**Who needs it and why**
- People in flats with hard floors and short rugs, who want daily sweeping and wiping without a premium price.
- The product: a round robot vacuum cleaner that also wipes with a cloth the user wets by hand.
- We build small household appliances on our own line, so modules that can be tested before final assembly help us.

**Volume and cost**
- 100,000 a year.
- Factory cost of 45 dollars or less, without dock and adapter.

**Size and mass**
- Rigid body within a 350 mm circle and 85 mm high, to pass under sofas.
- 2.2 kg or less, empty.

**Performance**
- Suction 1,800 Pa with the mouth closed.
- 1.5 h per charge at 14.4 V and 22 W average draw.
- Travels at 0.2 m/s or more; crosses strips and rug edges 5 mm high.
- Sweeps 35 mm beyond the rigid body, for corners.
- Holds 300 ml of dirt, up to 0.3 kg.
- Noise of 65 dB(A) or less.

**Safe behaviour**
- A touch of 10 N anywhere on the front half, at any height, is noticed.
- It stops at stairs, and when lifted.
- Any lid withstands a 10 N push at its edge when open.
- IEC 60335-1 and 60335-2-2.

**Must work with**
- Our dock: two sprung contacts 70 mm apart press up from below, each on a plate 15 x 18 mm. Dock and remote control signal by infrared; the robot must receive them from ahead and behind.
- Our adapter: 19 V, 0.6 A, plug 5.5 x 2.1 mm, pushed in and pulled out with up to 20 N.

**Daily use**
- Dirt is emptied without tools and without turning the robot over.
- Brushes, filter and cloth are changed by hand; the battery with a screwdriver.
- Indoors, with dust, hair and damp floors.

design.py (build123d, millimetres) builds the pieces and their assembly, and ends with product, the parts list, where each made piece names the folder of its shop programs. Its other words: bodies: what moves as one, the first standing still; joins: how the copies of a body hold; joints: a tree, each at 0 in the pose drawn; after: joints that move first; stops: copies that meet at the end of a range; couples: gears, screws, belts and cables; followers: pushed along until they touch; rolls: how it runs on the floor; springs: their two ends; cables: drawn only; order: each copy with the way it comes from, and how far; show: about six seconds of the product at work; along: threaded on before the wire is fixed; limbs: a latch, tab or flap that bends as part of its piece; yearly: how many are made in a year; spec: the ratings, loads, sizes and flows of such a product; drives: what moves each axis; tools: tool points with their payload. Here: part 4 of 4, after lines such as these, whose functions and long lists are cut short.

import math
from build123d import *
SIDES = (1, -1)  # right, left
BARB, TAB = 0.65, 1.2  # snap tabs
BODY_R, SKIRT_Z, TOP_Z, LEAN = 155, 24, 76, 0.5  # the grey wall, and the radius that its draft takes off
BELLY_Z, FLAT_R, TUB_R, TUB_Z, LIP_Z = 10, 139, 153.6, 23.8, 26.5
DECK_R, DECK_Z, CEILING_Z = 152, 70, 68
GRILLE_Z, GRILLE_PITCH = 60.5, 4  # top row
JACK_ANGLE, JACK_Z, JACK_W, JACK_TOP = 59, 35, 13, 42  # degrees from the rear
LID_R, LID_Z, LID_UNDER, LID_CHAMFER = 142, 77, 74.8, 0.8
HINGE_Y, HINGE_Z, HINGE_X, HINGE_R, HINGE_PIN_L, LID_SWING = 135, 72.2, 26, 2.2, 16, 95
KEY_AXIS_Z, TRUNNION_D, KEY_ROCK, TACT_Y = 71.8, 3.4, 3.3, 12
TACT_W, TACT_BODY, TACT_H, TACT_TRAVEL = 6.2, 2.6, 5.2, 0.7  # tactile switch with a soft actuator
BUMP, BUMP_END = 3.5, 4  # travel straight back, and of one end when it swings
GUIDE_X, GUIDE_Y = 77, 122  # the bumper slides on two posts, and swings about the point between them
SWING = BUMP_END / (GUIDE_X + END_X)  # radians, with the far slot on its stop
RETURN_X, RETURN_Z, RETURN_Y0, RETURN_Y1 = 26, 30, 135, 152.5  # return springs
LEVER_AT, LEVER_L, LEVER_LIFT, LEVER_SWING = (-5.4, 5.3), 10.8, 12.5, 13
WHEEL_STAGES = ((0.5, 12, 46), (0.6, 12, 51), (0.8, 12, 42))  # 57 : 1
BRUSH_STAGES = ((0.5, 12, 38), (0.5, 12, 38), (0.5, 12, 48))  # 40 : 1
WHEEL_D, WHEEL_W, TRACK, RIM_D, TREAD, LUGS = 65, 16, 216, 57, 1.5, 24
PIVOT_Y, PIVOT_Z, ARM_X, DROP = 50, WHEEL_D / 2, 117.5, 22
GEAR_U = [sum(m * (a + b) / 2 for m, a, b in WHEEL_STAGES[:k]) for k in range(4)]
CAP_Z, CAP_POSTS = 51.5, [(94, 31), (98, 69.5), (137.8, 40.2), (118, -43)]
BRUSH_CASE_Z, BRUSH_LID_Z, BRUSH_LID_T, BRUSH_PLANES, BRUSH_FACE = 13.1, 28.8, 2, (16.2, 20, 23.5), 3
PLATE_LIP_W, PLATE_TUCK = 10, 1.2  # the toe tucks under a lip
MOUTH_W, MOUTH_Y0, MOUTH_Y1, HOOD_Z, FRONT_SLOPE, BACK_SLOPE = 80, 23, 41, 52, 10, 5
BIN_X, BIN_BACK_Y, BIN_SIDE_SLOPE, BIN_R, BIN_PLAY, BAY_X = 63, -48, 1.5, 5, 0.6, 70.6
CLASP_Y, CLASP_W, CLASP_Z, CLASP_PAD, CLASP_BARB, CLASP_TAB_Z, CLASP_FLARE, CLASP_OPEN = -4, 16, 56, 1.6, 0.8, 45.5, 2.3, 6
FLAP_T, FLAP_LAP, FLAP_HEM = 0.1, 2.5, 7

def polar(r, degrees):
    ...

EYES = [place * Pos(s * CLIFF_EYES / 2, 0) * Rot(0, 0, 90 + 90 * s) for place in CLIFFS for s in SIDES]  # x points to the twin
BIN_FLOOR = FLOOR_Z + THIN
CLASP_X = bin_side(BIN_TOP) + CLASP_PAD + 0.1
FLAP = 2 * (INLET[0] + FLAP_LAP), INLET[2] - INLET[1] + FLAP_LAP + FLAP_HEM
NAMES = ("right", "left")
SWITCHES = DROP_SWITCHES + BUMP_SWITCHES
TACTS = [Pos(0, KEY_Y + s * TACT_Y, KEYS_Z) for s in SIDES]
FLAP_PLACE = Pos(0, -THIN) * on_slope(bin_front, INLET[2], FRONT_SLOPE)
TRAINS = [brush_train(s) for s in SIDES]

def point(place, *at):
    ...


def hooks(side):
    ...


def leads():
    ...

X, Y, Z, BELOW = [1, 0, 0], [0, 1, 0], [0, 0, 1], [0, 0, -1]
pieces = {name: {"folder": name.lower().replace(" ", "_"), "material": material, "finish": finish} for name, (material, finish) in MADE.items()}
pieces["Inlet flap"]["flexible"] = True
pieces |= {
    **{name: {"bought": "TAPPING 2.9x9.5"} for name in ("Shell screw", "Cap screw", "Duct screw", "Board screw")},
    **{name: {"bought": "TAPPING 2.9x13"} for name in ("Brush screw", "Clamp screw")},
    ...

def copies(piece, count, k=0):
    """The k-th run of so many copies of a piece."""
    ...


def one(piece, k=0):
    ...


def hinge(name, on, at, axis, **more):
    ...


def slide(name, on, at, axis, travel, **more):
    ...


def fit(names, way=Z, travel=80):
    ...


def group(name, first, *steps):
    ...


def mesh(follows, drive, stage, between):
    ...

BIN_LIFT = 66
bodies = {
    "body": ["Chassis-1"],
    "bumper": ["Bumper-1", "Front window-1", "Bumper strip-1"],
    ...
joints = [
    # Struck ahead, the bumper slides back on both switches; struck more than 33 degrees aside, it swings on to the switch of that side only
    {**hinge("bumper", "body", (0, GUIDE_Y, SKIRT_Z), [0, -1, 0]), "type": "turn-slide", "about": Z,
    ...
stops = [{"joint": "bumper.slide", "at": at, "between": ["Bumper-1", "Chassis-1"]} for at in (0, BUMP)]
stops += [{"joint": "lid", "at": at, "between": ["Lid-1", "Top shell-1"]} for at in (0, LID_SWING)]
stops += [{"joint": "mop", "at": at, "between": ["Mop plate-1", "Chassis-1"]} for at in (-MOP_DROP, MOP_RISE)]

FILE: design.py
joins = [
    *[[name, "Top shell-1", "snap"] for name in ("Front trim-1", "Rear trim-1", "Bezel-1")], ["Power switch-1", "Chassis-1", "snap"],
    *[[name, "Top shell-1", "glue"] for name in ("Rear window-1", "Exhaust foam-1", "Magnet-1")],
    *[[name, "Lid-1", "press"] for name in copies("Lid pin", 2)], ["Magnet-2", "Lid-1", "glue"],
    ["Front window-1", "Bumper-1", "glue"], ["Bumper strip-1", "Bumper-1", "glue"],
    ["Caster stem-1", "Caster fork-1", "press"], ["Caster pin-1", "Caster roller-1", "press"], ["Caster pin-1", "Caster fork-1", "snap"],
    *[[name, "Chassis-1", "glue"] for name in copies("Cliff window", len(EYES))],
    ["Inlet gasket-1", "Chassis-1", "glue"], ["Duct gasket-1", "Chassis-1", "glue"], ["Outlet gasket-1", "Fan duct-1", "glue"], ["Battery pad-1", "Battery door-1", "glue"],
    ["Bin cover-1", "Bin-1", "snap"], ["Filter frame-1", "Bin-1", "snap"], ["Cover seal-1", "Bin cover-1", "glue"], *[[name, "Bin-1", "glue"] for name in ("Inlet flap-1", "Filter seal-1")],
    *[[name, "Bin cover-1", "press"] for name in copies("Handle pin", 2) + copies("Cover pin", 2)],
    ["Mop plate-1", "Chassis-1", "snap"], *[[name, "Mop plate-1", "glue"] for name in copies("Hook tape", 2)],
    *[[name, "Mop cloth-1", "glue"] for name in copies("Hook tape", 2)],
]
drives = [{"joint": "fan", "by": ["Fan housing-1", "Fan impeller-1"], "rated": 0.006, "peak": 0.012, "speed": 96000, "brake": False}]
couples, followers, springs, modules, wheel_steps, brush_steps = [], [], [], [], [], []

for k, (s, side) in enumerate(zip(SIDES, NAMES)):
    out, inward, title = [s, 0, 0], [-s, 0, 0], side.title()
    arm, wheel, brush = f"{side} arm", f"{side} wheel", f"{side} brush"
    case, cap, tray, plate_name = f"{title} wheel case-1", f"{title} wheel cap-1", f"{title} brush case-1", f"{title} brush cover-1"
    cover_name, axle_name, hub_name, motor, shaft = (one(name, k) for name in ("Wheel cover", "Axle", "Wheel hub", "Wheel motor", "Wheel motor shaft"))
    bushes, pins, brush_pins, brush_gears = copies("Bush", 2, k), copies("Gear pin", 2, k), copies("Gear pin", 2, k + 2), copies("Brush gear", 2, k)
    wheel_gears = [one(name, k) for name in ("Motor pinion", "First gear", "Second gear", "Axle gear")]
    wheel_train = [f"{wheel} rotor", f"{wheel} gear 1", f"{wheel} gear 2", wheel]
    side_gears = [one("Motor pinion", k + 2), *brush_gears[::-1], one("Brush spindle", k)]
    side_train = [f"{brush} rotor", f"{brush} gear 1", f"{brush} gear 2", brush]
    bodies |= {name: [gear] for name, gear in zip(wheel_train + side_train, wheel_gears + side_gears)}
    bodies[arm] = [case, cover_name, motor, one("Encoder board", k), *bushes, *pins, *copies("Case screw", 3, k), *copies("Motor screw", 2, k)]
    bodies[wheel_train[0]] += [shaft, one("Encoder disc", k)]
    bodies[wheel] += [axle_name, hub_name, one("Tyre", k)]
    bodies[side_train[0]] += [one("Brush motor shaft", k)]
    bodies[brush] += [one("Brush stem", k), one("Brush hub", k), *copies("Tuft", 3, k)]
    bodies |= {f"{side} drop lever": [one("Microswitch lever", k)], f"{side} bumper lever": [one("Microswitch lever", k + 2)]}

    joints += [hinge(arm, "body", (s * ARM_X, PIVOT_Y, PIVOT_Z), X, range=[0, DROP], lifted=True, holds_by="load")]
    joints += [hinge(name, arm, (s * TRACK / 2, PIVOT_Y - u, PIVOT_Z), X) for name, u in zip(wheel_train, GEAR_U)]
    joints += [hinge(name, "body", point(place, 0, 0, BRUSH_PLANES[1]), [0, 0, s]) for name, place in zip(side_train, TRAINS[k][::-1])]
    stops += [{"joint": arm, "at": at, "between": [case, cap]} for at in (0, DROP)]
    for train, gears, stages in ((wheel_train, wheel_gears, WHEEL_STAGES), (side_train, side_gears, BRUSH_STAGES)):
        couples += [mesh(train[n], train[n + 1], stages[n], gears[n:n + 2]) for n in (2, 1, 0)]
    for name, n, way, by in ((f"{side} drop lever", k, -s, case), (f"{side} bumper lever", k + 2, s, "Bumper-1")):
        joints += [hinge(name, "body", point(SWITCHES[n], *LEVER_AT, 0), [0, 0, way], range=[0, LEVER_SWING])]
        followers += [{"joint": name, "between": [one("Microswitch lever", n), by], "toward": -1}]
    button = ("start button", "home button")[k]
    bodies[button] = [one("Key switch button", k)]
    joints += [slide(button, "body", point(TACTS[k], 0, 0, TACT_H), BELOW, TACT_TRAVEL)]
    followers += [{"joint": button, "between": [one("Key switch button", k), "Key-1"], "toward": -1}]
    drives += [{"joint": wheel, "by": [motor, shaft], "rated": 0.08, "peak": 0.25, "speed": 480, "brake": False},
               {"joint": brush, "by": [one("Brush motor", k), one("Brush motor shaft", k)], "rated": 0.02, "peak": 0.04, "speed": 900, "brake": False}]
    springs += [{"copy": one("Wheel spring", k), "from": ["body", list(hooks(s)[0])], "to": [arm, list(hooks(s)[1])]},
                {"copy": one("Bumper spring", k), "from": ["body", [s * RETURN_X, RETURN_Y0, RETURN_Z]], "to": ["bumper", [s * RETURN_X, RETURN_Y1, RETURN_Z]]}]
    joins += [
        *[[name, case, "press"] for name in (bushes[0], *pins)], [bushes[1], cover_name, "press"], [one("Encoder board", k), motor, "solder"],
        [wheel_gears[0], shaft, "press"], [one("Encoder disc", k), shaft, "press"], [wheel_gears[3], axle_name, "press"], [hub_name, axle_name, "press"],
        [one("Tyre", k), hub_name, "overmould"],
        *[[name, tray, "press"] for name in brush_pins], [side_gears[0], one("Brush motor shaft", k), "press"], [one("Brush stem", k), side_gears[3], "snap"],
        *[[one("Brush hub", k), name, "overmould"] for name in (one("Brush stem", k), *copies("Tuft", 3, k))], [one("Key switch", k), "Key board-1", "solder"],
    ]

    modules += [
        group(f"{wheel} axle", axle_name, fit(wheel_gears[3], out, 30)),
        group(f"{wheel} cover", cover_name, fit(bushes[1], inward, 15)),
        group(f"{wheel} with tyre", hub_name, {"put": [one("Tyre", k)], "in_place": "poured"}),
        group(f"{wheel} module", case, fit(bushes[0], out, 30), fit([motor, shaft], inward, 50), fit(copies("Motor screw", 2, k), out, 30), fit(wheel_gears[0], out, 30),
              fit(one("Encoder board", k), inward, 20), fit(one("Encoder disc", k), inward, 20), fit(pins, out, 30), fit(wheel_gears[1], out, 30), fit(f"@{wheel} axle", out, 40),
              fit(wheel_gears[2], out, 30), fit(f"@{wheel} cover", out, 30), fit(copies("Case screw", 3, k), out, 20), fit(f"@{wheel} with tyre", inward, 60)),
        group(f"{wheel} cap", cap, fit([one("Microswitch", k), one("Microswitch lever", k)], Z, 20), fit(one("Switch screw", k), Z, 20)),
        group(f"{brush} motor", plate_name, fit([one("Brush motor", k), one("Brush motor shaft", k)], Z, 20), fit(copies("Motor screw", 2, k + 2), BELOW, 20), fit(side_gears[0], BELOW, 20)),
        group(f"{brush} gearbox", tray, fit(brush_pins, Z, 30), fit(side_gears[3], Z, 30), fit(side_gears[2], Z, 30), fit(side_gears[1], Z, 30), fit(f"@{brush} motor", Z, 30)),
        {"group": brush, "steps": [{"put": [one("Brush stem", k), *copies("Tuft", 3, k)]}, {"put": [one("Brush hub", k)], "in_place": "poured"}]},
    ]
    wheel_steps += [fit(f"@{wheel} module"), fit(f"@{wheel} cap"), fit(copies("Cap screw", len(CAP_POSTS), k)), fit(one("Wheel spring", k)), fit(one("Spring screw", k))]
    brush_steps += [fit(one("Felt washer", k)), fit(f"@{brush} gearbox"), fit(copies("Brush screw", 3, k)),
                    fit([one("Microswitch", k + 2), one("Microswitch lever", k + 2)]), fit(one("Switch screw", k + 2))]

OUTWARD = [*polar(1, JACK_ANGLE - 90), 0]
INTO_BIN = [0, *polar(1, BACK_SLOPE)]
order = [
    *modules,
    group("roller", "Caster roller-1", fit("Caster pin-1", X, 30)),
    group("caster", "Caster fork-1", fit("Caster stem-1", Z, 20)),
    group("bumper", "Bumper-1", fit("Front window-1", [0, -1, 0], 170), fit("Bumper strip-1", Y, 120), fit(copies("Bumper spring", 2), [0, -1, 0], 170)),
    group("jack", "Jack plate-1", fit("Jack-1", OUTWARD, 20), fit("Jack nut-1", [-v for v in OUTWARD], 20)),
    group("duct", "Fan duct-1", fit("Outlet gasket-1", Y, 20)),
    group("key board", "Key board-1", *[fit([one("Key switch", k), one("Key switch button", k)], Z, 20) for k in (0, 1)]),
    group("top shell", "Top shell-1", {"put": ["Rear window-1"], "path": [[0, 5, 0], [0, 0, -70]]}, fit("Exhaust foam-1", BELOW), fit("@key board", BELOW),
          fit(copies("Sensor screw", 7)[5:], BELOW), fit("Key-1"), fit("Bezel-1"), fit("Magnet-1")),
    group("filter", "Filter frame-1", *[fit(name, [-v for v in INTO_BIN], 30) for name in ("Filter mesh-1", "Filter foam-1", "Fine filter-1")]),
    group("bin cover", "Bin cover-1", fit("Cover seal-1", BELOW, 30), fit("Bin handle-1", Z, 20), *[fit(one("Handle pin", k), [s, 0, 0], 50) for k, s in enumerate(SIDES)]),
    group("bin", "Bin-1", {"put": ["Inlet flap-1"], "path": [[0, -5, 0], [0, 0, 60]]}, {"put": ["Filter seal-1"], "path": [[0, 2, 1], [0, 0, 60]]},
          fit("@filter", [0, *polar(1, 90 + BACK_SLOPE)]), fit("@bin cover"), *[fit(one("Cover pin", k), [0, s, 0], 40) for k, s in enumerate(SIDES)]),
    group("lid", "Lid-1", fit("Magnet-2", BELOW, 20)),
    group("door", "Battery door-1", fit("Battery pad-1", Z, 20)),
    group("mouth", "Mouth frame-1", fit("Scraper-1", Z, 20)),
    group("mop", "Mop plate-1", fit(copies("Hook tape", 2), BELOW, 20), fit("Mop cloth-1", BELOW, 20)),
    {"put": ["Chassis-1"]},
    {"put": copies("Charging plate", 2), "path": [[0, PLATE_TUCK, 0], [0, 0, 80]]}, fit(copies("Plate screw", 2)),
    fit("@caster", BELOW), {"put": ["Caster clip-1"], "path": [[-8, 0, 0], [0, 0, 40]]}, fit("@roller", BELOW),
    fit(copies("Cliff window", len(EYES)), BELOW), fit(["Power switch-1", "Power rocker-1"], BELOW),
    fit("@mouth", BELOW), fit(copies("Mouth screw", 2), BELOW), {"put": ["Inlet gasket-1"], "path": [[0, -8, 0], [0, 0, 60]]},
    *brush_steps, fit(copies("Cliff board", 3)), fit(copies("Sensor screw", 3)), *wheel_steps,
    fit("Duct gasket-1"), fit("@duct"), fit(copies("Duct screw", 2)), fit("Fan ring-1"), fit(["Fan housing-1", "Fan impeller-1"]), fit("Fan ring-2"), fit("Fan clamp-1"), fit(copies("Clamp screw", 2)),
    fit("Rear board-1"), fit(copies("Sensor screw", 5)[3:]),
    fit("@bumper"), fit(copies("Bumper screw", 2)), fit("@jack"), fit(["Main board-1", "Front board-1"]), fit(copies("Board screw", 6)),
    fit("@top shell"), fit(copies("Shell screw", 6), BELOW), fit("@bin"), fit("@lid"),
    *[{"put": [one("Lid pin", k)], "path": [[30 * s, 0, 0], [0, 0, 20]]} for k, s in enumerate(SIDES)], fit("Front trim-1"), fit("Rear trim-1"),
    fit("Battery-1", BELOW), fit("@door", BELOW), fit(copies("Door screw", 2), BELOW), *[fit(f"@{side} brush", BELOW) for side in NAMES], fit("@mop", BELOW),
]


def sweep(distance, turns):
    return {"roll": distance, "right brush": 360 * turns, "left brush": 360 * turns, "fan": 2400 * turns}


product = {
    "name": "Robot vacuum cleaner",
    "yearly": 100000,
    "pieces": pieces, "bodies": bodies, "joins": joins, "joints": joints, "stops": stops, "couples": couples, "followers": followers, "springs": springs, "drives": drives,
    "limbs": [{"name": "inlet flap", "of": "Inlet flap-1", "box": [[-FLAP[0], -FLAP[1], -1], [FLAP[0], 0, 1]], "at": point(FLAP_PLACE, 0, 0, FLAP_T / 2), "axis": [-1, 0, 0], "range": [0, 50]},
              {"name": "bin catch", "of": "Bin cover-1", "box": [[CLASP_X - 1.2, CLASP_Y - CLASP_W, CLASP_TAB_Z - 1], [BAY_X, CLASP_Y + CLASP_W, CEILING_Z - 0.5]],
               "at": [CLASP_X + TAB + 0.2, CLASP_Y, CEILING_Z - 0.5], "axis": [0, -1, 0], "range": [0, CLASP_OPEN], "after": {"lid": LID_SWING, "bin": BIN_LIFT}}],
    "rolls": {"along": Y, "wheels": [["right wheel", "Tyre-1"], ["left wheel", "Tyre-2"], ["caster roller", "Caster roller-1"]]},
    "tools": [{"on": "Bin-1", "at": [0, CLASP_Y, BIN_FLOOR], "payload_kg": 0.3}],

    # VDOCK  19 V, 0.6 A: dock plates ("plate" leads) or jack, each through its own diode -> MAX1873T step-down charger -> 3 A fuse -> pack; it bypasses the switch.
    #        The charger itself holds 16.8 V +- 0.75%, 0.5 A into the pack and 0.55 A from the adapter. The controller can only turn it off: when full, hot or cold.
    # VBAT   14.4 V, 2.6 Ah pack with its own protection; "battery" lead with the thermistor wire.
    # VM     14.4 V, 1.5 A running and 2.6 A peak: VBAT -> 3 A fuse -> rocker switch ("switch" lead), which cuts every drive.
    #        Wheel motors 0.5 A peak each: DRV8870 bridges, "wheel" leads. Brush motors 0.3 A peak each: AO3400 with shunts, "brush" leads.
    #        Blower 1 A: its own driver, with speed command and tacho, "fan" lead. Motors get 12 V by pulse width; no axis has a brake.
    # +3V3   0.2 A: VM or VDOCK -> AP63203 step-down. Controller, Hall encoders ("wheel" leads), cliff sensors ("cliff" leads),
    #        dock receivers and obstacle sensor ("front", "rear"), keys and lamp ("keys"), bumper and wheel-drop switches ("bumper", "drop").
    "cables": leads(),
    "order": order,
    "show": [
        {"move": {"key": -KEY_ROCK}, "seconds": 0.2},
        {"move": {"key": 0, "inlet flap": 45, **sweep(220, 3)}, "seconds": 1.6, "steady": True},
        {"move": {"bumper.slide": SWING * GUIDE_X, "bumper.turn": -math.degrees(SWING)}, "seconds": 0.2},
        {"move": {"bumper.slide": BUMP, "bumper.turn": 0}, "seconds": 0.2},
        {"move": {"bumper.slide": 0, "caster": 180, **sweep(0, 6)}, "seconds": 1.6, "steady": True},
        {"move": {"inlet flap": 0, "lid": LID_SWING}, "seconds": 0.9},
        {"move": {"bin handle": 90}, "seconds": 0.4},
        {"move": {"bin": 60}, "seconds": 0.6},
        {"move": {"bin": 0}, "seconds": 0.5},
        {"move": {"bin handle": 0}, "seconds": 0.3},
        {"move": {"lid": 0}, "seconds": 0.7},
    ],
    "spec": {
        "size": [310, None, LID_Z], "volts": 14.4, "watts": 22, "run_hours": 1.5,
        "grams": 1900,
        "loads": [{"joint": "lid", "newtons": 10}],  # a push of 5 N on the open lid already tips the robot
        "flows": [{"of": "air", "bar": 0.018, "in": [0, MOUTH_Y1 - 8, BELLY_Z], "out": [0, -BODY_R + 1, GRILLE_Z - 4 * GRILLE_PITCH], "open": {"inlet flap": 45}, "bore": 1.2}],
    },
}
